**Hand-over after the customer visit: caged frame kit for a four-rotor drone**

The customer supplies drone parts to robotics teams, who try out their own code and sensors indoors. Those teams crash often, so they want a frame that cages the propellers. It is sold as a bare kit, 100 a year. They add motors, propellers, boards and battery themselves.

What it must accept:
- Four 7-inch propellers (177.8 mm), at least 4 mm clear of everything at rest, and changed without taking the frame apart.
- Motors 33.5 mm across and 33 mm high over the shaft, with four M3 holes on a circle of 16 to 19 mm. Each pulls 18 N.
- Boards on M3 patterns of 20, 25 and 30.5 mm square, and one of 85 x 34.4 mm. Their plugs must stay within reach.
- At least ten places to screw on sensor holders.
- A six-cell battery of up to 1.6 kg, changed without tools and held at 2 g.
- An XT90 battery connector, housing 21 x 10.2 x 21.5 mm, fixed to the frame. Plugging takes about 80 N.

What it must stand:
- Take-off mass up to 3.6 kg.
- Flying into a flat wall at 1 m/s from any side, again and again, with something soft touching first.
- Landings at 5 g, level or tilted onto one corner.
- Full thrust, with no motor mount moving more than 1 mm. Beyond that their flight controllers are hard to tune.

Limits:
- The empty kit fits a case of 600 x 500 x 110 mm, anything loose included.
- It weighs no more than 1.2 kg.
- Use is indoors and dry.

The teams build it themselves with hand tools and want M3 screws throughout. The customer is aiming for a works cost of 250 euros a kit and will compare us on price. Processes and suppliers are ours to choose.

---

I start with the loads. At 3.6 kg the drone weighs 35 N and the motors pull 4 x 18 = 72 N, so thrust is twice the weight. A wall at 1 m/s brings ½ x 3.6 x 1² = 1.8 J. A 5 g landing is 3.6 x 5 x 9.81 = 177 N; I use 180 N. The battery at 2 g presses with about 32 N.

**Four circles and a deck**

The obvious frame is a cross of arms with a hoop added round each propeller. A 3 mm arm, 12 mm wide, would reach about 117 mm from the deck to the motor. It would see 18 x 117 / 18 mm³ = 117 MPa at its root, and the hoops would need brackets in the path of every blow. A single ringed plate is simpler, but a shelf edge can still reach the propellers beside it. I choose two flat ringed plates, 50 mm apart, with the propellers between them. The motor takes 33 mm of that gap.

Each ring opens to 189 mm, 5.6 mm clear of the propeller all round, and its rim is 13 mm wide. Front and rear rings may touch, which sets their pitch at 2 x 107.5 = 215 mm. The same pitch across would leave only 215 − 189 = 26 mm between the openings, too narrow for a 34.4 mm board pattern. A pitch of 294 mm both ways would make the frame 527 mm long over its bumpers, against 500. So the pitch is 294 mm across and 215 mm along, which leaves a deck 105 mm wide at its waist.

The motors hang shaft down from the top plate. If both plates had spokes, no propeller could drop straight out. So only the top plate has them, and the bottom rings stay open. Each motor pad has three 8 mm spokes and one of 12 mm, which points at the frame's centre and carries the phase wires. Radial slots take motor circles from 16 to 19 mm.

**Something soft at the posts**

Twenty-six bought M3 x 50 aluminium standoffs join the plates: three on each outer rim, the rest round the bay, at the side edges and in the webs. A rim post ties both rings together, so that is where a bumper should push.

If the frame stopped in 1 mm, 1.8 J would mean a peak of 3,600 N. I want over 3 mm of give. Each bumper is a 31 mm ball of TPU that straddles the rim and stands 9 mm beyond it. A pocket leaves 4.5 mm between the plate's edge and the nose, so the nose can bend inward. Two bumpers, one above the other, share the blow. At 3.3 mm a linear spring would peak at 2 x 0.9 J / 0.0033 m = 545 N; the ball stiffens as it closes, so I estimate 650 N each, 1,300 N in all, still to be tested.

The bumper must not loosen the frame. The washer therefore sits on the plate itself, inside the bumper, and the standoff meets the other face, so no TPU lies in the clamp. An M3 x 10 screw passes 1 mm of washer and 3 mm of plate and enters the standoff by 6 mm. A hexagon socket in the bumper holds the standoff while its screw is turned.

One bumper shape serves all 24 places, which makes 2,400 a year. That pays for a mould with one slide, where printing would tie up machines for every kit. Six TPU skids under the deck get a simple two-part mould. Their tips are 14 mm below the plate, level with the lower bumpers: skids carry the deck, bumpers the rings.

**The sheet that the wall demands**

Both plates are routed from 3 mm sheet, which needs no tooling at 100 kits a year. Window corners are 1.5 mm in radius or larger, so a 3 mm cutter does them.

The choice of sheet is hard. Carbon laminate is stiff, at about 45 GPa, but two blanks of 509 x 430 mm are by far the dearest items in a 250-euro kit. Phenolic laminate is cheap, does not conduct and cuts easily, but has only about 10 GPa. With four equal 8 mm spokes, each takes 4.5 N over 94.5 mm. The pad lifts 4.5 x 94.5³ / (12 x 10,000 x 18) = 1.8 mm in phenolic and 0.4 mm in carbon. Bending stress in the spokes is only 18 MPa.

The wall is worse. A bare ring pressed across its diameter by 650 N would see 0.318 x 650 x 101 / 83 = about 250 MPa at a post hole. The deck and neighbouring rings relieve it, and I estimate 145 MPa, still too much for phenolic. Quasi-isotropic carbon laminate bears about 300 MPa, twice as much, so both plates are cut from it in spite of its price. It conducts, so a metre of braided sleeve must come in the box, for the leads where they pass the plates' edges; it isn't on the parts list yet.

**Boards, battery and wires**

Boards hang in the bay from the top plate, which repeats the 20 and 30.5 mm squares at the centre and towards both ends, has the 25 mm square turned by 45° at the centre, and the 85 x 34.4 mm pattern front and rear. A 66 x 92 mm hatch and six oval windows in the bottom plate give access to plugs. There are twelve sensor positions, four above and eight below.

The battery lies on top under two 20 mm hook-and-loop straps. Two 3 mm rubber strips stop it sliding and lift it 3 − 1.65 = 1.35 mm clear of the board screws. The XT90 sits at the rear edge in a printed PETG hood; 100 a year would not repay a third mould. Its leads run through the rear deck windows into the bay.

**Putting it together**

Twelve bumpers click onto the top plate, then the connector mount is screwed on. Standoffs follow, with washers, screws and thread locker, then rubber strips and straps. The bottom plate gets its skids and bumpers separately, is laid on the standoffs and takes its 26 screws. To fit boards, the user removes those screws and lifts the plate off. For a worn bumper, the two screws of its standoff are enough: upper and lower bumper then pull off outward, with the standoff between them.

**What holds and what does not**

- Case: met. The frame is 527 x 448 mm, and 97 mm high with its straps slack, against 600 x 500 x 110 mm; the sleeve can lie inside a ring.
- Mass: open. The carbon plates come to about 720 g and the rest to about 440 g, 1.16 kg in all. Sheet 0.2 mm too thick would add 48 g and pass the limit; order it to a closer tolerance, and weigh the first kit with its sleeve and the longer bumpers, which both eat into the 40 g left.
- Propeller clearance: met at rest, 5.1 mm against 4 mm at the bumpers' flats, the closest point.
- Propeller change: met; 177.8 mm drops through the open 189 mm ring.
- Motor fit: met; 33 mm goes into the 50 mm gap, on slots for 16 to 19 mm.
- Board patterns: met, all four are drilled. Reach to the plugs: to be tried with real boards, through hatch and ovals.
- Sensor places: met by count, with twelve sets of holes. The connector stands between the upper rear pair, and sets at the ends of the bottom plate crowd each other, so ten holders at once are to be tested.
- Battery: tool-free change met; hold at 2 g to be tested.
- Connector: missed; fit and the 80 N are also to be tested with the bought part. The hood's rear lip keeps the plug about 1 mm short of home. There it can run hot or shake loose, so the lip must come out from between the two faces, and another hold against the pull has to be worked out.
- Motor mount movement: not yet shown. In phenolic the spokes alone would give up to 1.8 mm, and with rings and deck 2 to 3 mm; carbon would bring that down to 3 x 10 / 45 = 0.7 mm, against 1 mm. The share of rings and deck is a guess, so the whole frame must be calculated, then measured at full thrust.
- Wall at 1 m/s: to be tested. The 145 MPa estimated above, too much for phenolic, is about half of what carbon bears, but it rests on an estimated peak force and a single blow; the test must repeat it.
- Soft contact from any side: met. With the middle post of each outer rim in line with its spoke, 36° off the cross axis, a flat wall met about 27° off straight ahead or astern would touch the rim 2 mm before the bumpers. The post therefore stands at 45°: halfway to the next post the bumpers reach 101 x cos 22.5° + 15.5 = 108.8 mm from the motor's axis, 1.3 mm beyond the rim. That is too little give: the four bumpers met there need 3.3 / √2 = 2.3 mm to take 1.8 J, so the carbon rim strikes too. They must reach at least 1 mm further, and how hard the rim still follows belongs in the wall test.
- Level landing: 30 N on each skid, about 0.5 MPa behind its rounded tip, which TPU bears; the deck is to be tested.
- Landing on one corner: to be tested. I estimate 100 MPa in the ring, which would leave phenolic little or nothing but is a third of what carbon bears, and 150 MPa in the standoff's neck.
- M3 screws and hand tools: met; every screw is M3 and takes a 2 mm key.
- Indoor, dry use: met; nothing here needs weatherproofing.
- Works cost: not costed; quotes for plates and moulds must settle it. One bumper shape, bought standoffs and a printed mount serve it; the carbon plates that a flying kit needs work against it.

In phenolic this kit would be for fitting boards and bench work, not for flying. The teams will fly it all the same, so every kit sold has both plates in carbon, and the price must be discussed again with the customer. The model below still lacks the new hold for the connector, the sleeve and the bumpers' longer reach, and no kit goes out before they are in. The bumper's sections of about 10 mm also cool slowly and may sink a little; the first mouldings must show that slot and washer seat still fit.

design.py (build123d, millimetres) builds the pieces and their assembly, and ends with product, the parts list, where each made piece names the folder of its shop programs. Its other words: bodies: what moves as one, the first standing still; joins: how the copies of a body hold; order: each copy with the way it comes from, and how far; in_place: wound, tied or threaded where it sits; yearly: how many are made in a year; spec: the ratings, loads, sizes and flows of such a product.

FILE: design.py
"""Caged carbon quadcopter frame kit for 7-inch propellers, with bumpers, skids and battery straps.

The kit is sold without motors, propellers, boards or battery, so it has no joints and no drives.
Sizes are in flight coordinates: X across, Y forward along the centre bay, Z up from the bottom plate's underside.
"""
import math

from build123d import *


# Rotors and guard rings
ROTOR_X, ROTOR_Y = 147, 107.5  # rotor axes from the centre
GUARD_R, RIM_R = 94.5, 107.5  # 5.6 clear of a 177.8 mm propeller
DIAGONAL = math.degrees(math.atan2(ROTOR_Y, ROTOR_X))

# Both plates
PLATE_T, GAP = 3, 50
END_Y, END_BLEND = 193.5, 200  # front and rear edge, and its blend into the rings
SIDE_X, SIDE_BLEND = 237.5, 120
PIP_R, PIP_HIGH = 2.5, 1.3  # pip at the middle of each side edge
CORNER_R = 1.5  # smallest inside corner
M3_CLEAR = 3.2
SIDE_WINDOW_X, SIDE_WINDOW_RING, SIDE_WINDOW_TIP_R, SIDE_WINDOW_R = 224, 102, 11, 8
WEB_WINDOW_X, WEB_WINDOW_W, WEB_WINDOW_L, WEB_WINDOW_R = 62.5, 36, 52, (8, 21)

# Standoffs, in one quarter
INNER_POSTS = [(55, 179), (55, 56), (228, 39), (136, 0)]
RIM_POST_R, RIM_POST_ANGLES = (GUARD_R + RIM_R) / 2, (0, 45, 90)  # evenly spread, so that a flat wall meets a bumper before the rim
DETENT_D, DETENT_PITCH = 2, 20  # a hole on each side of a rim standoff locates its bumper

# Top plate: spokes and motor pads
SPOKE_W, MAIN_SPOKE_W = 8, 12  # the main spoke runs to the deck
PAD_BLEND, ROOT_BLEND, MAIN_ROOT_BLEND = 31, 13, 22.5
MOTOR_BORE = 7
MOTOR_PCD = (16, 19)  # slots for the 16 x 19 and 19 mm M3 motor patterns

# Top plate: board patterns, as (centre Y, across, along)
NOSE_Y, STACK_Y = 156, 94.5
BOARD_PATTERNS = [(NOSE_Y, 20, 20), (STACK_Y, 20, 20), (STACK_Y, 30.5, 30.5)]  # 20 and 30.5 mm flight and speed controllers
CARRIER_Y, CARRIER_W, CARRIER_L = 131.5, 34.4, 85  # 85 x 34.4 autopilot carrier
CENTRE_SQUARES, TURNED_SQUARE = (20, 30.5), 25  # flight controller at the centre, the 25 mm pattern turned 45 deg
LEAD_HOLE_D, DECK_HOLE_D, DECK_HOLE_Y = 9.5, 13, 35
MODULE_HOLES = [(28, 99), (37, 94), (32, 56), (19, 35)]  # spare holes for modules, front half

# Top plate: windows of the right half, by their corners
STAR_TIP, STAR_BASE, STAR_W = 5.5, 21, 18.5
DIAMOND = [(40.5, 179), (51, 168.5), (40.5, 152), (30, 168.5)]
WEB_TRIANGLE = [(111, 9.5), (111, -9.5), (121, 0)]
FRONT_WINDOWS = [[(0, 103), (9, 118.5), (-9, 118.5)], [(5.5, 60.5), (25.5, 60.5), (30, 71), (5.5, 71)]]
REAR_WINDOWS = [
    [(0, -82), (11, -60), (-11, -60)],
    [(0, -110.5), (-10, -122), (10, -122)],
    [(40.5, -75.5), (20, -93), (40.5, -93)],
    [(20, -96), (20, -112.5), (39, -112.5)],
    [(20, -122), (20, -138.5), (39, -122)],
]
STRAP_Y, STRAP_SLOT_W, STRAP_SLOT_L = 34, 3.5, 24
STRAP_X = 57  # the slots that the straps run through
NARROW_STRAP_X = (27, 39)  # slots for narrower packs

# Bottom plate
HATCH_W, HATCH_L, HATCH_R = 66, 92, 14
OVAL_W, OVAL_L, OVAL_Y, OVAL_PITCH, OVALS = 79, 23, 124.5, 33, 3
VENT_X, VENT_PITCH, VENTS = 50, 14, 4
ANTENNA_D, ANTENNA_Y = 6.5, 178
SKIDS = [(49.5, 158), (0, 71)]

# Twelve modular interface positions, by their M3 holes in one quarter: four on the top plate, eight on the bottom plate
WEB_PORT = [(106, 0), (166, 0)]
TOP_END_PORT, BOTTOM_END_PORT = [(30, 184)], [(30, 180), (30, 143)]
DECK_PORTS = [(40, 168), (40, 143), (40, 102), (40, 61)]
SENSOR_HOLES = [(15, 66.5), (7.5, 50), (40, 25), (40, 0), (150, 0)]

# Stock M3 x 50 standoff; its hexagons stand just proud of the bumpers
POST_D, POST_AF, POST_HEX_L, POST_TAPER_L = 5, 6, 7, 1.5
THREAD_D, THREAD_PITCH, TAP_DRILL = 3, 0.5, 2.5
POST_THREAD_L, POST_DRILL_L, POST_SINK_D, DRILL_ANGLE = 8, 11, 3.6, 118

# Stock M3 cup washer
WASHER_D, WASHER_TOP_D, WASHER_H, WASHER_EDGE, WASHER_CUP_D = 8, 6.8, 2.5, 0.7, 5.9
WASHER_FLOOR = 1

# Bumper, from the middle of the plate that it straddles
BALL_R, BALL_Z, BALL_EDGE_R = 15.5, 2.5, 4
BUMPER_TOP, BUMPER_SHOULDER, BUMPER_BOTTOM, BUMPER_BOTTOM_R = 15.5, -2.5, -7.5, 8.5
BUMPER_FLAT = 7  # the face toward the propeller
BUMPER_BORE, DRAFT = 10, 1
TPU_GRIP = 0.2  # the slot is this much narrower than the plate, and the seat than the washer
SEAT_H = 2  # the bore closes round the washer and keeps it captive; the washer bears on the plate itself
SOCKET_PLAY = 0.1  # a hexagon socket holds the standoff while its screws are turned
DETENT_H, DETENT_TIP_D = 0.7, 0.8  # two cones in the slot click into the plate
CRUSH_R = 11  # a pocket behind the plate's edge lets the nose give
RIB_X, RIB_Y, RIB_R, RIB_Z, RIB_END_R = 7.2, 11.6, 3.5, (-5.8, 6.5), 2  # ribs that stiffen the ends of the slot
RIB_BLEND, LEAD_IN = 1.5, 0.5

# Skid; its tip lies level with the lower bumpers, so that the skids carry the deck and the bumpers the rings
SKID_D, SKID_TIP_D, SKID_H, SKID_EDGE, SKID_BORE = 20, 12, 14, 3.5, 8.5
SKID_BLEND, SKID_TIP_R = 6, 0.6
SKID_FLOOR, PLASTIC_CLEAR = 4, 3.4  # its lock nut is drawn up only until seated

# Battery strap, 400 long with its tail, lying slack
STRAP_W, STRAP_T, STRAP_SAG, STRAP_BOW = 20, 1.2, 8, 23
STRAP_TAIL_X, STRAP_HEM_X, BUCKLE_L, BUCKLE_BAR = 50, 16, 11, 2.5

# Rubber strips across the deck lift the pack 1.35 clear of the boards' screw heads
CUSHION_L, CUSHION_W, CUSHION_T, CUSHION_Y = 56, 12, 3, 53

# Panel mount for the XT90 battery connector, at the rear edge behind the board patterns
XT90_W, XT90_H, XT90_L, XT90_KEY, XT90_PLAY = 21, 10.2, 21.5, 3, 0.2  # XT90 housing, its keyed corner, and the play at each face
LIP_T, LIP_HIGH = 0.9, 0.9  # a lip at each end takes the push and pull of plugging; it bears on the shroud's wall and lets the plug's nose pass
MOUNT_Y, MOUNT_PITCH, MOUNT_WALL, MOUNT_EDGE_R = -184, 34, 2.4, 2
EAR_W, EAR_L, MOUNT_FOOT, NUT_POCKET_AF, BRIDGE_STEP = 46, 11, 4, 5.8, 0.4

# ISO 7380 M3 screws and ISO 10511 M3 nuts; the screws in the standoffs take medium thread locker
HEAD_D, HEAD_H, HEAD_EDGE, HEAD_TOP_D, KEY_AF, KEY_DEPTH = 5.7, 1.65, 0.25, 2.6, 2, 1.1
POST_SCREW, NUT_SCREW = 10, 12  # lengths
NUT_AF, NUT_HEX_H, NUT_H, NUT_COLLAR_D = 5.5, 2.4, 4, 5.2

TOP_Z = PLATE_T + GAP
HEIGHT = TOP_Z + PLATE_T
STAND_Z = ROTOR_Y + RIM_POST_R + BALL_R
UPRIGHT = (Align.CENTER, Align.CENTER, Align.MIN)
QUARTERS = [(1, 1), (-1, 1), (-1, -1), (1, -1)]


def fourfold(points):
    """Points of one quarter, with their mirror images in the other three."""
    return list(dict.fromkeys((sx * x, sy * y) for x, y in points for sx, sy in QUARTERS))


def rim_posts():
    """X, Y and outward direction of the twelve standoffs on the rims."""
    posts = []
    for sx, sy in QUARTERS:
        for angle in RIM_POST_ANGLES:
            dx, dy = sx * math.cos(math.radians(angle)), sy * math.sin(math.radians(angle))
            posts.append((sx * ROTOR_X + RIM_POST_R * dx, sy * ROTOR_Y + RIM_POST_R * dy, math.degrees(math.atan2(dy, dx))))
    return posts


ROTORS = fourfold([(ROTOR_X, ROTOR_Y)])
PLAIN_POSTS = fourfold(INNER_POSTS)
POSTS = [(x, y, 0) for x, y in PLAIN_POSTS] + rim_posts()
MOUNT_SCREWS = [(side * MOUNT_PITCH / 2, MOUNT_Y) for side in (1, -1)]


def rounded_window(corners):
    with BuildSketch() as window:
        with BuildLine():
            Polyline(*corners, close=True)
        make_face()
        fillet(window.vertices(), CORNER_R)
    return window.sketch


def plate_blank():
    """What both plates share: four rings blended into one outline, the web windows, the standoff holes and the detents."""
    tip_angle = math.asin(ROTOR_Y / (SIDE_WINDOW_RING + SIDE_WINDOW_TIP_R))
    tip_x, tip_y = ROTOR_X + SIDE_WINDOW_RING * math.cos(tip_angle), ROTOR_Y - SIDE_WINDOW_RING * math.sin(tip_angle)
    corner_y = ROTOR_Y - math.sqrt(SIDE_WINDOW_RING**2 - (SIDE_WINDOW_X - ROTOR_X) ** 2)
    with BuildSketch() as side_window:
        with BuildLine():
            RadiusArc((tip_x, tip_y), (SIDE_WINDOW_X, corner_y), -SIDE_WINDOW_RING)
            mirror(about=Plane.XZ)
            RadiusArc((tip_x, tip_y), (tip_x, -tip_y), -SIDE_WINDOW_TIP_R)
            Line((SIDE_WINDOW_X, -corner_y), (SIDE_WINDOW_X, corner_y))
        make_face()
        fillet(side_window.vertices().group_by(Axis.X)[-1], SIDE_WINDOW_R)
    with BuildSketch() as web_window:
        with Locations((WEB_WINDOW_X, 0)):
            Rectangle(WEB_WINDOW_W, WEB_WINDOW_L, align=(Align.MIN, Align.CENTER))
        fillet(web_window.vertices().group_by(Axis.X)[0], WEB_WINDOW_R[0])
        fillet(web_window.vertices().group_by(Axis.X)[-1], WEB_WINDOW_R[1])
    with BuildSketch() as blank:
        Rectangle(2 * ROTOR_X, 2 * END_Y)
        Rectangle(2 * SIDE_X, 2 * ROTOR_Y)
        with Locations(*ROTORS):
            Circle(RIM_R)
        fillet([v for v in blank.vertices() if math.isclose(abs(v.Y), END_Y)], END_BLEND)
        fillet([v for v in blank.vertices() if math.isclose(abs(v.X), SIDE_X)], SIDE_BLEND)
        with Locations(*fourfold([(SIDE_X + PIP_HIGH - PIP_R, 0)])):
            Circle(PIP_R)
        fillet([v for v in blank.vertices() if math.isclose(abs(v.X), SIDE_X) and abs(v.Y) < PIP_R], CORNER_R)
        with PolarLocations(0, 2):
            add([side_window.sketch, web_window.sketch], mode=Mode.SUBTRACT)
        with Locations(*[(x, y) for x, y, _ in POSTS], *fourfold(WEB_PORT)):
            Circle(M3_CLEAR / 2, mode=Mode.SUBTRACT)
        with Locations(*[Location((x, y), turn) for x, y, turn in rim_posts()]), GridLocations(0, DETENT_PITCH, 1, 2):
            Circle(DETENT_D / 2, mode=Mode.SUBTRACT)
    return blank.sketch


def rotor_cutouts():
    """The four windows between the spokes of one ring and the motor's holes; +X points away from the deck."""
    with BuildSketch() as cutouts:
        Circle(GUARD_R)
        Rectangle(2 * RIM_R, SPOKE_W, mode=Mode.SUBTRACT)
        Rectangle(SPOKE_W, 2 * RIM_R, mode=Mode.SUBTRACT)
        Rectangle(RIM_R, MAIN_SPOKE_W, align=(Align.MAX, Align.CENTER), mode=Mode.SUBTRACT)
        roots = [Vector(v) for v in cutouts.vertices()]
        for root in roots:
            radius = PAD_BLEND if root.length < GUARD_R / 2 else MAIN_ROOT_BLEND if root.X < -GUARD_R / 2 else ROOT_BLEND
            fillet(cutouts.vertices().sort_by_distance(root)[0], radius)
        Circle(MOTOR_BORE / 2)
        with PolarLocations(sum(MOTOR_PCD) / 4, 4, start_angle=45):
            SlotCenterToCenter((MOTOR_PCD[1] - MOTOR_PCD[0]) / 2, M3_CLEAR)
    return cutouts.sketch


def top_plate_cutouts():
    rotor = rotor_cutouts()
    star_point = rounded_window([(STAR_TIP, 0), (STAR_BASE, -STAR_W / 2), (STAR_BASE, STAR_W / 2)])
    diamond, web_triangle = rounded_window(DIAMOND), rounded_window(WEB_TRIANGLE)
    deck_windows = [rounded_window(corners) for corners in FRONT_WINDOWS + REAR_WINDOWS]
    with BuildSketch() as cutouts:
        # Front right quarter, mirrored to the rear
        with Locations(Location((ROTOR_X, ROTOR_Y), DIAGONAL)):
            add(rotor)
        add(diamond)
        with Locations((0, NOSE_Y)), PolarLocations(0, 4):
            add(star_point)
        with Locations(*[(x, STRAP_Y) for x in (*NARROW_STRAP_X, STRAP_X)]):
            SlotOverall(STRAP_SLOT_L, STRAP_SLOT_W, rotation=90)
        with Locations((0, DECK_HOLE_Y)):
            Circle(DECK_HOLE_D / 2)
        with Locations((0, STACK_Y)):
            Circle(LEAD_HOLE_D / 2)
        for y, across, along in [*BOARD_PATTERNS, (CARRIER_Y, CARRIER_W, CARRIER_L)]:
            with Locations((0, y)), GridLocations(across, along, 2, 2):
                Circle(M3_CLEAR / 2)
        with Locations(*TOP_END_PORT):
            Circle(M3_CLEAR / 2)
        mirror(about=Plane.XZ)
        # What differs between front and rear
        add([web_triangle, *deck_windows])
        with Locations(*MODULE_HOLES, MOUNT_SCREWS[0]):
            Circle(M3_CLEAR / 2)
        mirror(about=Plane.YZ)
        # Flight controller patterns at the centre
        for side in CENTRE_SQUARES:
            with GridLocations(side, side, 2, 2):
                Circle(M3_CLEAR / 2)
        with PolarLocations(TURNED_SQUARE / math.sqrt(2), 4):
            Circle(M3_CLEAR / 2)
    return cutouts.sketch


def make_top_plate():
    blank, cutouts = plate_blank(), top_plate_cutouts()
    with BuildPart() as plate:
        with BuildSketch():
            add(blank)
            add(cutouts, mode=Mode.SUBTRACT)
        extrude(amount=PLATE_T)
    return plate.part


def make_bottom_plate():
    blank = plate_blank()
    with BuildPart() as plate:
        with BuildSketch():
            add(blank)
            with Locations(*ROTORS):
                Circle(GUARD_R, mode=Mode.SUBTRACT)
            RectangleRounded(HATCH_W, HATCH_L, HATCH_R, mode=Mode.SUBTRACT)
            with Locations(*fourfold([(0, OVAL_Y)])), GridLocations(0, OVAL_PITCH, 1, OVALS):
                Ellipse(OVAL_W / 2, OVAL_L / 2, mode=Mode.SUBTRACT)
            with GridLocations(2 * VENT_X, VENT_PITCH, 2, VENTS):
                Circle(LEAD_HOLE_D / 2, mode=Mode.SUBTRACT)
            with Locations(*fourfold([(0, ANTENNA_Y)])):
                Circle(ANTENNA_D / 2, mode=Mode.SUBTRACT)
            with Locations(*fourfold(SKIDS + BOTTOM_END_PORT + DECK_PORTS + SENSOR_HOLES)):
                Circle(M3_CLEAR / 2, mode=Mode.SUBTRACT)
        extrude(amount=PLATE_T)
    return plate.part


def make_standoff():
    """A round waist between two hexagon ends, tapped M3 at both."""
    corner_r = POST_AF / math.sqrt(3)
    point = TAP_DRILL / 2 / math.tan(math.radians(DRILL_ANGLE / 2))
    with BuildPart() as post:
        with BuildSketch():
            RegularPolygon(corner_r, 6)
        extrude(amount=GAP)
        with BuildSketch(Plane.XZ):
            with BuildLine():
                Polyline((corner_r, POST_HEX_L), (POST_D / 2, POST_HEX_L + POST_TAPER_L), (POST_D / 2, GAP - POST_HEX_L - POST_TAPER_L),
                         (corner_r, GAP - POST_HEX_L), (POST_AF, GAP - POST_HEX_L), (POST_AF, POST_HEX_L), close=True)
            make_face()
        revolve(axis=Axis.Z, mode=Mode.SUBTRACT)
        with BuildSketch(Plane.XZ):
            with BuildLine():
                Polyline((0, 0), (POST_SINK_D / 2, 0), (THREAD_D / 2, (POST_SINK_D - THREAD_D) / 2), (THREAD_D / 2, POST_THREAD_L),
                         (TAP_DRILL / 2, POST_THREAD_L), (TAP_DRILL / 2, POST_DRILL_L), (0, POST_DRILL_L + point), close=True)
            make_face()
            mirror(about=Plane.XZ.offset(-GAP / 2))
        revolve(axis=Axis.Z, mode=Mode.SUBTRACT)
    return post.part


def make_cup_washer():
    with BuildPart() as washer:
        with BuildSketch(Plane.XZ):
            with BuildLine():
                Polyline((M3_CLEAR / 2, 0), (WASHER_D / 2, 0), (WASHER_D / 2, WASHER_EDGE), (WASHER_TOP_D / 2, WASHER_H),
                         (WASHER_CUP_D / 2, WASHER_H), (WASHER_CUP_D / 2, WASHER_FLOOR), (M3_CLEAR / 2, WASHER_FLOOR), close=True)
            make_face()
        revolve(axis=Axis.Z)
    return washer.part


def bumper_slot():
    """The room between the bumper's jaws: the rim, the crush pocket behind it and the lead-in, less the two detent cones."""
    slot_h = PLATE_T - TPU_GRIP
    with BuildPart() as slot:
        with BuildSketch():
            with Locations((-RIM_POST_R, 0)):
                Circle(RIM_R)
            Circle(CRUSH_R)
        extrude(amount=slot_h / 2, both=True)
        with BuildSketch(Plane.XZ), Locations((-BUMPER_FLAT, 0)):
            RegularPolygon(slot_h / 2 + LEAD_IN, 4)
        extrude(amount=BALL_R, both=True)
        with Locations(Location((0, 0, slot_h / 2), (180, 0, 0))), GridLocations(0, DETENT_PITCH, 1, 2):
            Cone(DETENT_D / 2, DETENT_TIP_D / 2, DETENT_H, align=UPRIGHT, mode=Mode.SUBTRACT)
    return slot.part


def make_bumper():
    """A soft ball that is pushed onto the rim from outside (+X); standoff and washer pin its jaws. +Z points away from the other plate."""
    top, shoulder = [(math.sqrt(BALL_R**2 - (z - BALL_Z) ** 2), z) for z in (BUMPER_TOP, BUMPER_SHOULDER)]
    mouth_r, mouth_z, seat_r, seat_z = BUMPER_BORE / 2, BUMPER_TOP - LEAD_IN, (WASHER_D - TPU_GRIP) / 2, PLATE_T / 2 + SEAT_H
    step = mouth_r - (mouth_z - seat_z) * math.tan(math.radians(DRAFT)) - seat_r
    socket_r = (POST_AF + SOCKET_PLAY) / math.sqrt(3)
    slot = bumper_slot()
    with BuildPart() as rib:
        Cylinder(RIB_R, RIB_Z[1] - RIB_Z[0], align=UPRIGHT)
        fillet(rib.edges().filter_by(GeomType.CIRCLE), RIB_END_R)
    with BuildPart() as bumper:
        with BuildSketch(Plane.XZ) as profile:
            with BuildLine():
                Polyline(top, (0, BUMPER_TOP), (0, BUMPER_BOTTOM), (BUMPER_BOTTOM_R, BUMPER_BOTTOM))
                RadiusArc((BUMPER_BOTTOM_R, BUMPER_BOTTOM), shoulder, -BALL_R)
                RadiusArc(shoulder, top, -BALL_R)
            make_face()
            fillet(profile.vertices().filter_by_position(Axis.X, 1, BALL_R), BALL_EDGE_R)
        revolve(axis=Axis.Z)
        with Locations((RIB_X, RIB_Y, RIB_Z[0]), (RIB_X, -RIB_Y, RIB_Z[0])):
            add(rib.part)
        fillet(bumper.edges().filter_by(GeomType.BSPLINE), RIB_BLEND)
        split(bisect_by=Plane.YZ.offset(-BUMPER_FLAT))
        add(slot, mode=Mode.SUBTRACT)
        # Bore through the outer jaw, for washer and screw
        with BuildSketch(Plane.XZ):
            with BuildLine():
                Polyline((0, 0), (seat_r, 0), (seat_r, seat_z), (seat_r + step, seat_z + step), (mouth_r, mouth_z),
                         (mouth_r + LEAD_IN, BUMPER_TOP), (0, BUMPER_TOP), close=True)
            make_face()
        revolve(axis=Axis.Z, mode=Mode.SUBTRACT)
        # Socket through the inner jaw, for the standoff
        with BuildSketch():
            RegularPolygon(socket_r, 6)
        extrude(amount=BUMPER_BOTTOM, mode=Mode.SUBTRACT)
        with Locations((0, 0, BUMPER_BOTTOM)):
            Cone(socket_r + LEAD_IN, 0, socket_r + LEAD_IN, align=UPRIGHT, mode=Mode.SUBTRACT)
    return bumper.part


def make_skid():
    lean = math.tan(math.radians(DRAFT))
    shoulder, tip = (SKID_D / 2 - lean * SKID_EDGE, SKID_EDGE), (SKID_TIP_D / 2, SKID_H)
    with BuildPart() as skid:
        with BuildSketch(Plane.XZ) as profile:
            with BuildLine():
                Polyline((PLASTIC_CLEAR / 2, 0), (SKID_D / 2, 0), shoulder, tip, (SKID_BORE / 2, SKID_H),
                         (SKID_BORE / 2 - lean * (SKID_H - SKID_FLOOR), SKID_FLOOR), (PLASTIC_CLEAR / 2, SKID_FLOOR), close=True)
            make_face()
            fillet(profile.vertices().sort_by_distance((*shoulder, 0))[0], SKID_BLEND)
            fillet(profile.vertices().group_by(Axis.Y)[-1], SKID_TIP_R)
        revolve(axis=Axis.Z)
    return skid.part


def xt90_section(grow):
    """The housing's outline across the plug, grown evenly at its sides, roof and keyed corner, with a lead-in at the open underside."""
    side, roof, key = XT90_W / 2 + grow, XT90_H + grow, XT90_KEY + grow * (2 - math.sqrt(2))
    with BuildSketch() as section:
        with BuildLine():
            Polyline((-side - LEAD_IN, 0), (side + LEAD_IN, 0), (side, LEAD_IN), (side, roof - key), (side - key, roof),
                     (-side, roof), (-side, LEAD_IN), close=True)
        make_face()
    return section.sketch


def make_connector_mount():
    """A hood that seats on the plate and shuts the buyer's XT90 housing in between two lips; the nuts lie captive in its ears."""
    pocket, window = xt90_section(XT90_PLAY), xt90_section(XT90_PLAY - LIP_HIGH)
    half, high = XT90_L / 2 + XT90_PLAY, XT90_H + XT90_PLAY + MOUNT_WALL
    with BuildPart() as mount:
        with BuildSketch() as plan:
            Rectangle(XT90_W + 2 * (XT90_PLAY + MOUNT_WALL), 2 * (half + LIP_T))
            Rectangle(EAR_W, EAR_L)
            fillet(plan.vertices(), MOUNT_EDGE_R)
        extrude(amount=high)
        with BuildSketch(Plane.XZ):
            add(pocket)
        extrude(amount=half, both=True, mode=Mode.SUBTRACT)
        with BuildSketch(Plane.XZ):
            add(window)
        extrude(amount=half + LIP_T, both=True, mode=Mode.SUBTRACT)
        with BuildSketch(Plane.XY.offset(MOUNT_FOOT)), GridLocations(MOUNT_PITCH, 0, 2, 1):
            RegularPolygon(NUT_POCKET_AF / 2, 6, major_radius=False)
        extrude(amount=high, mode=Mode.SUBTRACT)
        # Two shallow steps let the printer bridge each nut's seat round its hole
        with Locations((0, 0, MOUNT_FOOT)), GridLocations(MOUNT_PITCH, 0, 2, 1):
            Box(PLASTIC_CLEAR, NUT_POCKET_AF, 2 * BRIDGE_STEP, mode=Mode.SUBTRACT)
            Box(PLASTIC_CLEAR, PLASTIC_CLEAR, 4 * BRIDGE_STEP, mode=Mode.SUBTRACT)
        with GridLocations(MOUNT_PITCH, 0, 2, 1):
            Hole(PLASTIC_CLEAR / 2)
    return mount.part


def make_deck_cushion():
    with BuildPart() as cushion:
        Box(CUSHION_L, CUSHION_W, CUSHION_T, align=UPRIGHT)
    return cushion.part


def make_battery_strap():
    """A loop through two slots of the top plate, whose inner face is z = 0; the tail laps the bow, and a hem holds the buckle."""
    x, low, high = STRAP_X - STRAP_SLOT_W / 2, -STRAP_T, PLATE_T + STRAP_T
    with BuildSketch() as inside:
        with BuildLine():
            ThreePointArc((-x, low), (0, low - STRAP_SAG), (x, low))
            Line((x, low), (x, high))
            ThreePointArc((x, high), (0, high + STRAP_BOW), (-x, high))
            Line((-x, high), (-x, low))
        make_face()
    with BuildSketch() as tail:
        add(inside.sketch)
        offset(amount=2 * STRAP_T)
        with Locations((0, high)):
            Rectangle(2 * STRAP_TAIL_X, 2 * STRAP_BOW, align=(Align.CENTER, Align.MIN), mode=Mode.INTERSECT)
    with BuildSketch() as hem:
        add(inside.sketch)
        offset(amount=3 * STRAP_T)
        with Locations((STRAP_HEM_X, high)):
            Rectangle(STRAP_TAIL_X - STRAP_HEM_X, 2 * STRAP_BOW, align=(Align.MIN, Align.MIN), mode=Mode.INTERSECT)
    bow_r = (x**2 + STRAP_BOW**2) / (2 * STRAP_BOW)
    buckle_angle = math.degrees(math.asin(STRAP_TAIL_X / (bow_r + STRAP_T)))
    with BuildPart() as strap:
        with BuildSketch(Plane.XZ):
            add(inside.sketch)
            offset(amount=STRAP_T)
            add([tail.sketch, hem.sketch])
            add(inside.sketch, mode=Mode.SUBTRACT)
        extrude(amount=STRAP_W / 2, both=True)
        with BuildSketch(Plane(Location((0, 0, high + STRAP_BOW - bow_r), (0, buckle_angle, 0))).offset(bow_r + STRAP_T / 2)):
            RectangleRounded(BUCKLE_L, STRAP_W + 2 * BUCKLE_BAR, BUCKLE_BAR)
            Rectangle(BUCKLE_L - 2 * BUCKLE_BAR, STRAP_W + STRAP_T, mode=Mode.SUBTRACT)
        extrude(amount=BUCKLE_BAR)
    return strap.part


def make_screw(length):
    with BuildPart() as screw:
        with BuildSketch(Plane.XZ):
            with BuildLine():
                Polyline((HEAD_TOP_D / 2, HEAD_H), (0, HEAD_H), (0, -length), (TAP_DRILL / 2, -length), (THREAD_D / 2, THREAD_PITCH / 2 - length),
                         (THREAD_D / 2, 0), (HEAD_D / 2, 0), (HEAD_D / 2, HEAD_EDGE))
                RadiusArc((HEAD_D / 2, HEAD_EDGE), (HEAD_TOP_D / 2, HEAD_H), -HEAD_D / 2)
            make_face()
        revolve(axis=Axis.Z)
        with BuildSketch(Plane.XY.offset(HEAD_H)):
            RegularPolygon(KEY_AF / 2, 6, major_radius=False)
        extrude(amount=-KEY_DEPTH, mode=Mode.SUBTRACT)
    return screw.part


def make_lock_nut():
    with BuildPart() as nut:
        with BuildSketch():
            RegularPolygon(NUT_AF / 2, 6, major_radius=False)
        extrude(amount=NUT_HEX_H)
        Cylinder(NUT_COLLAR_D / 2, NUT_H, align=UPRIGHT)
        fillet(nut.edges().group_by(Axis.Z)[-1], THREAD_PITCH)
        Hole(THREAD_D / 2)
    return nut.part


POSE = Plane(origin=(0, 0, STAND_Z), x_dir=(-1, 0, 0), z_dir=(0, 1, 0)).location


def above(x, y, z, turn=0):
    return POSE * Location((x, y, z), (0, 0, turn))


def below(x, y, z, turn=0):
    return above(x, y, z, turn) * Location((0, 0, 0), (180, 0, 0))


def on_both_plates(points, lift):
    """Places that face outward, first over the top plate and then under the bottom plate."""
    return [above(x, y, HEIGHT + lift, turn) for x, y, turn in points] + [below(x, y, -lift, turn) for x, y, turn in points]


if __name__ == "__main__":
    standoff, washer, bumper, skid, strap, nut = make_standoff(), make_cup_washer(), make_bumper(), make_skid(), make_battery_strap(), make_lock_nut()
    post_screw, nut_screw, cushion = make_screw(POST_SCREW), make_screw(NUT_SCREW), make_deck_cushion()
    assembly = Compound(children=[
        above(0, 0, TOP_Z) * make_top_plate(),  # Top plate-1
        above(0, 0, 0) * make_bottom_plate(),  # Bottom plate-1
        *[above(x, y, PLATE_T, turn) * standoff for x, y, turn in POSTS],  # Standoff
        *[place * bumper for place in on_both_plates(rim_posts(), -PLATE_T / 2)],  # Bumper
        *[place * washer for place in on_both_plates(POSTS, 0)],  # Cup washer
        *[place * post_screw for place in on_both_plates(POSTS, WASHER_FLOOR)],  # Standoff screw
        *[below(x, y, 0) * skid for x, y in fourfold(SKIDS)],  # Skid
        *[below(x, y, -SKID_FLOOR) * nut_screw for x, y in fourfold(SKIDS)],  # Fitting screw
        *[above(x, y, PLATE_T) * nut for x, y in fourfold(SKIDS)],  # Lock nut
        above(0, MOUNT_Y, HEIGHT) * make_connector_mount(),  # Connector mount-1
        *[below(x, y, TOP_Z) * nut_screw for x, y in MOUNT_SCREWS],  # Fitting screw
        *[above(x, y, HEIGHT + MOUNT_FOOT) * nut for x, y in MOUNT_SCREWS],  # Lock nut
        *[above(0, side * STRAP_Y, TOP_Z) * strap for side in (1, -1)],  # Battery strap
        *[above(0, side * CUSHION_Y, HEIGHT) * cushion for side in (1, -1)],  # Deck cushion
    ])

UP, DOWN = [0, 1, 0], [0, -1, 0]  # in flight
STANDOFFS, RIM, FEET = len(POSTS), len(rim_posts()), len(fourfold(SKIDS))
THRUST, BATTERY = 18, 32  # N: a 2806 motor with a 7-inch propeller at full power; a six-cell 12 Ah pack at 2 g
KNOCK = 1300  # N at the peak, an estimate: 3.6 kg meets a wall at 1 m/s with one standoff's two bumpers, which give 3.3 mm
LANDING = 180  # N, an estimate: 3.6 kg set down at 5 g, on the skids or, tilted, on one corner bumper
PLUGGING = 80  # N, an estimate for an XT90


def copies(name, count, skip=0):
    return [f"{name}-{skip + k + 1}" for k in range(count)]


def put(names, way, travel=25):
    return {"put": names, "from": way, "travel": travel}


def push_on_bumpers(plate):
    """Each bumper goes onto its rim from outside; plate is 0 for the top one and 1 for the bottom one."""
    return [put([name], list(Plane(above(x, y, 0, turn)).x_dir)) for name, (x, y, turn) in zip(copies("Bumper", RIM, plate * RIM), rim_posts())]


def screw_down(plate, way):
    return [put(copies("Cup washer", STANDOFFS, plate * STANDOFFS), way), put(copies("Standoff screw", STANDOFFS, plate * STANDOFFS), way, 35)]


product = {
    "name": "Caged carbon quadcopter frame kit",
    "yearly": 100,
    "pieces": {
        "Top plate": {"folder": "top_plate", "material": "carbon fibre laminate", "finish": "#2a2a2b plastic"},
        "Bottom plate": {"folder": "bottom_plate", "material": "carbon fibre laminate", "finish": "#2a2a2b plastic"},
        "Standoff": {"bought": f"aluminium standoff M3 x {GAP}, female-female, round with hexagon ends", "material": "aluminium 6061-T6", "finish": "black anodised", "grams": 2.7,
                     "threads": [{"male": False, "d": THREAD_D, "pitch": THREAD_PITCH, "from": [0, 0, z], "to": [0, 0, z + way * POST_THREAD_L]} for z, way in ((0, 1), (GAP, -1))]},
        "Cup washer": {"bought": "aluminium cup washer for M3 button heads", "material": "aluminium 6061-T6", "finish": "red anodised", "grams": 0.2},
        "Bumper": {"folder": "bumper", "material": "TPU", "finish": "#6cf01c plastic"},
        "Skid": {"folder": "skid", "material": "TPU", "finish": "#6cf01c plastic"},
        "Connector mount": {"folder": "connector_mount", "material": "PETG", "finish": "black plastic"},
        "Battery strap": {"bought": "non-slip hook-and-loop battery strap 20 x 400 with buckle", "material": "fabric", "finish": "black rubber", "grams": 12},
        "Deck cushion": {"bought": f"self-adhesive non-slip rubber strip {CUSHION_W} x {CUSHION_T} x {CUSHION_L}", "material": "rubber EPDM", "finish": "black rubber", "grams": 2.4},
        "Standoff screw": {"bought": f"ISO7380 M3x{POST_SCREW}", "finish": "stainless steel"},
        "Fitting screw": {"bought": f"ISO7380 M3x{NUT_SCREW}", "finish": "blackened steel"},
        "Lock nut": {"bought": "ISO10511 M3"},
    },
    "bodies": {"frame": []},
    "joins": [
        *[[name, "Top plate-1", "tie"] for name in copies("Battery strap", 2)],
        *[[name, "Top plate-1", "glue"] for name in copies("Deck cushion", 2)],
    ],
    "order": [
        {"put": ["Top plate-1"]},
        *push_on_bumpers(0),
        put(["Connector mount-1"], UP),
        put(copies("Lock nut", 2, FEET), UP),
        put(copies("Fitting screw", 2, FEET), DOWN),
        put(copies("Standoff", STANDOFFS), DOWN),
        *screw_down(0, UP),
        put(copies("Deck cushion", 2), UP),
        {"put": copies("Battery strap", 2), "in_place": "threaded"},
        {"group": "underside", "steps": [
            {"put": ["Bottom plate-1"]},
            put(copies("Skid", FEET), DOWN),
            put(copies("Fitting screw", FEET), DOWN, 35),
            put(copies("Lock nut", FEET), UP),
            *push_on_bumpers(1),
        ]},
        put(["@underside"], DOWN, 40),
        *screw_down(1, DOWN),
    ],
    "spec": {
        "grams": 1160,
        "size": [2 * (ROTOR_X + RIM_POST_R + BALL_R), None, 2 * STAND_Z],
        "loads": [*[{"on": "Top plate-1", "newtons": THRUST, "way": UP, "at": list(above(x, y, TOP_Z).position)} for x, y in ROTORS],
                  {"on": "Top plate-1", "newtons": BATTERY, "way": DOWN, "at": list(above(0, 0, HEIGHT).position)},
                  *[{"on": name, "newtons": KNOCK / 2, "way": [1, 0, 0]} for name in ("Bumper-1", f"Bumper-{RIM + 1}")],
                  *[{"on": name, "newtons": LANDING / FEET, "way": UP} for name in copies("Skid", FEET)],
                  {"on": f"Bumper-{RIM + 2}", "newtons": LANDING, "way": UP},
                  {"on": "Connector mount-1", "newtons": PLUGGING, "way": [0, 0, -1]}],
    },
}
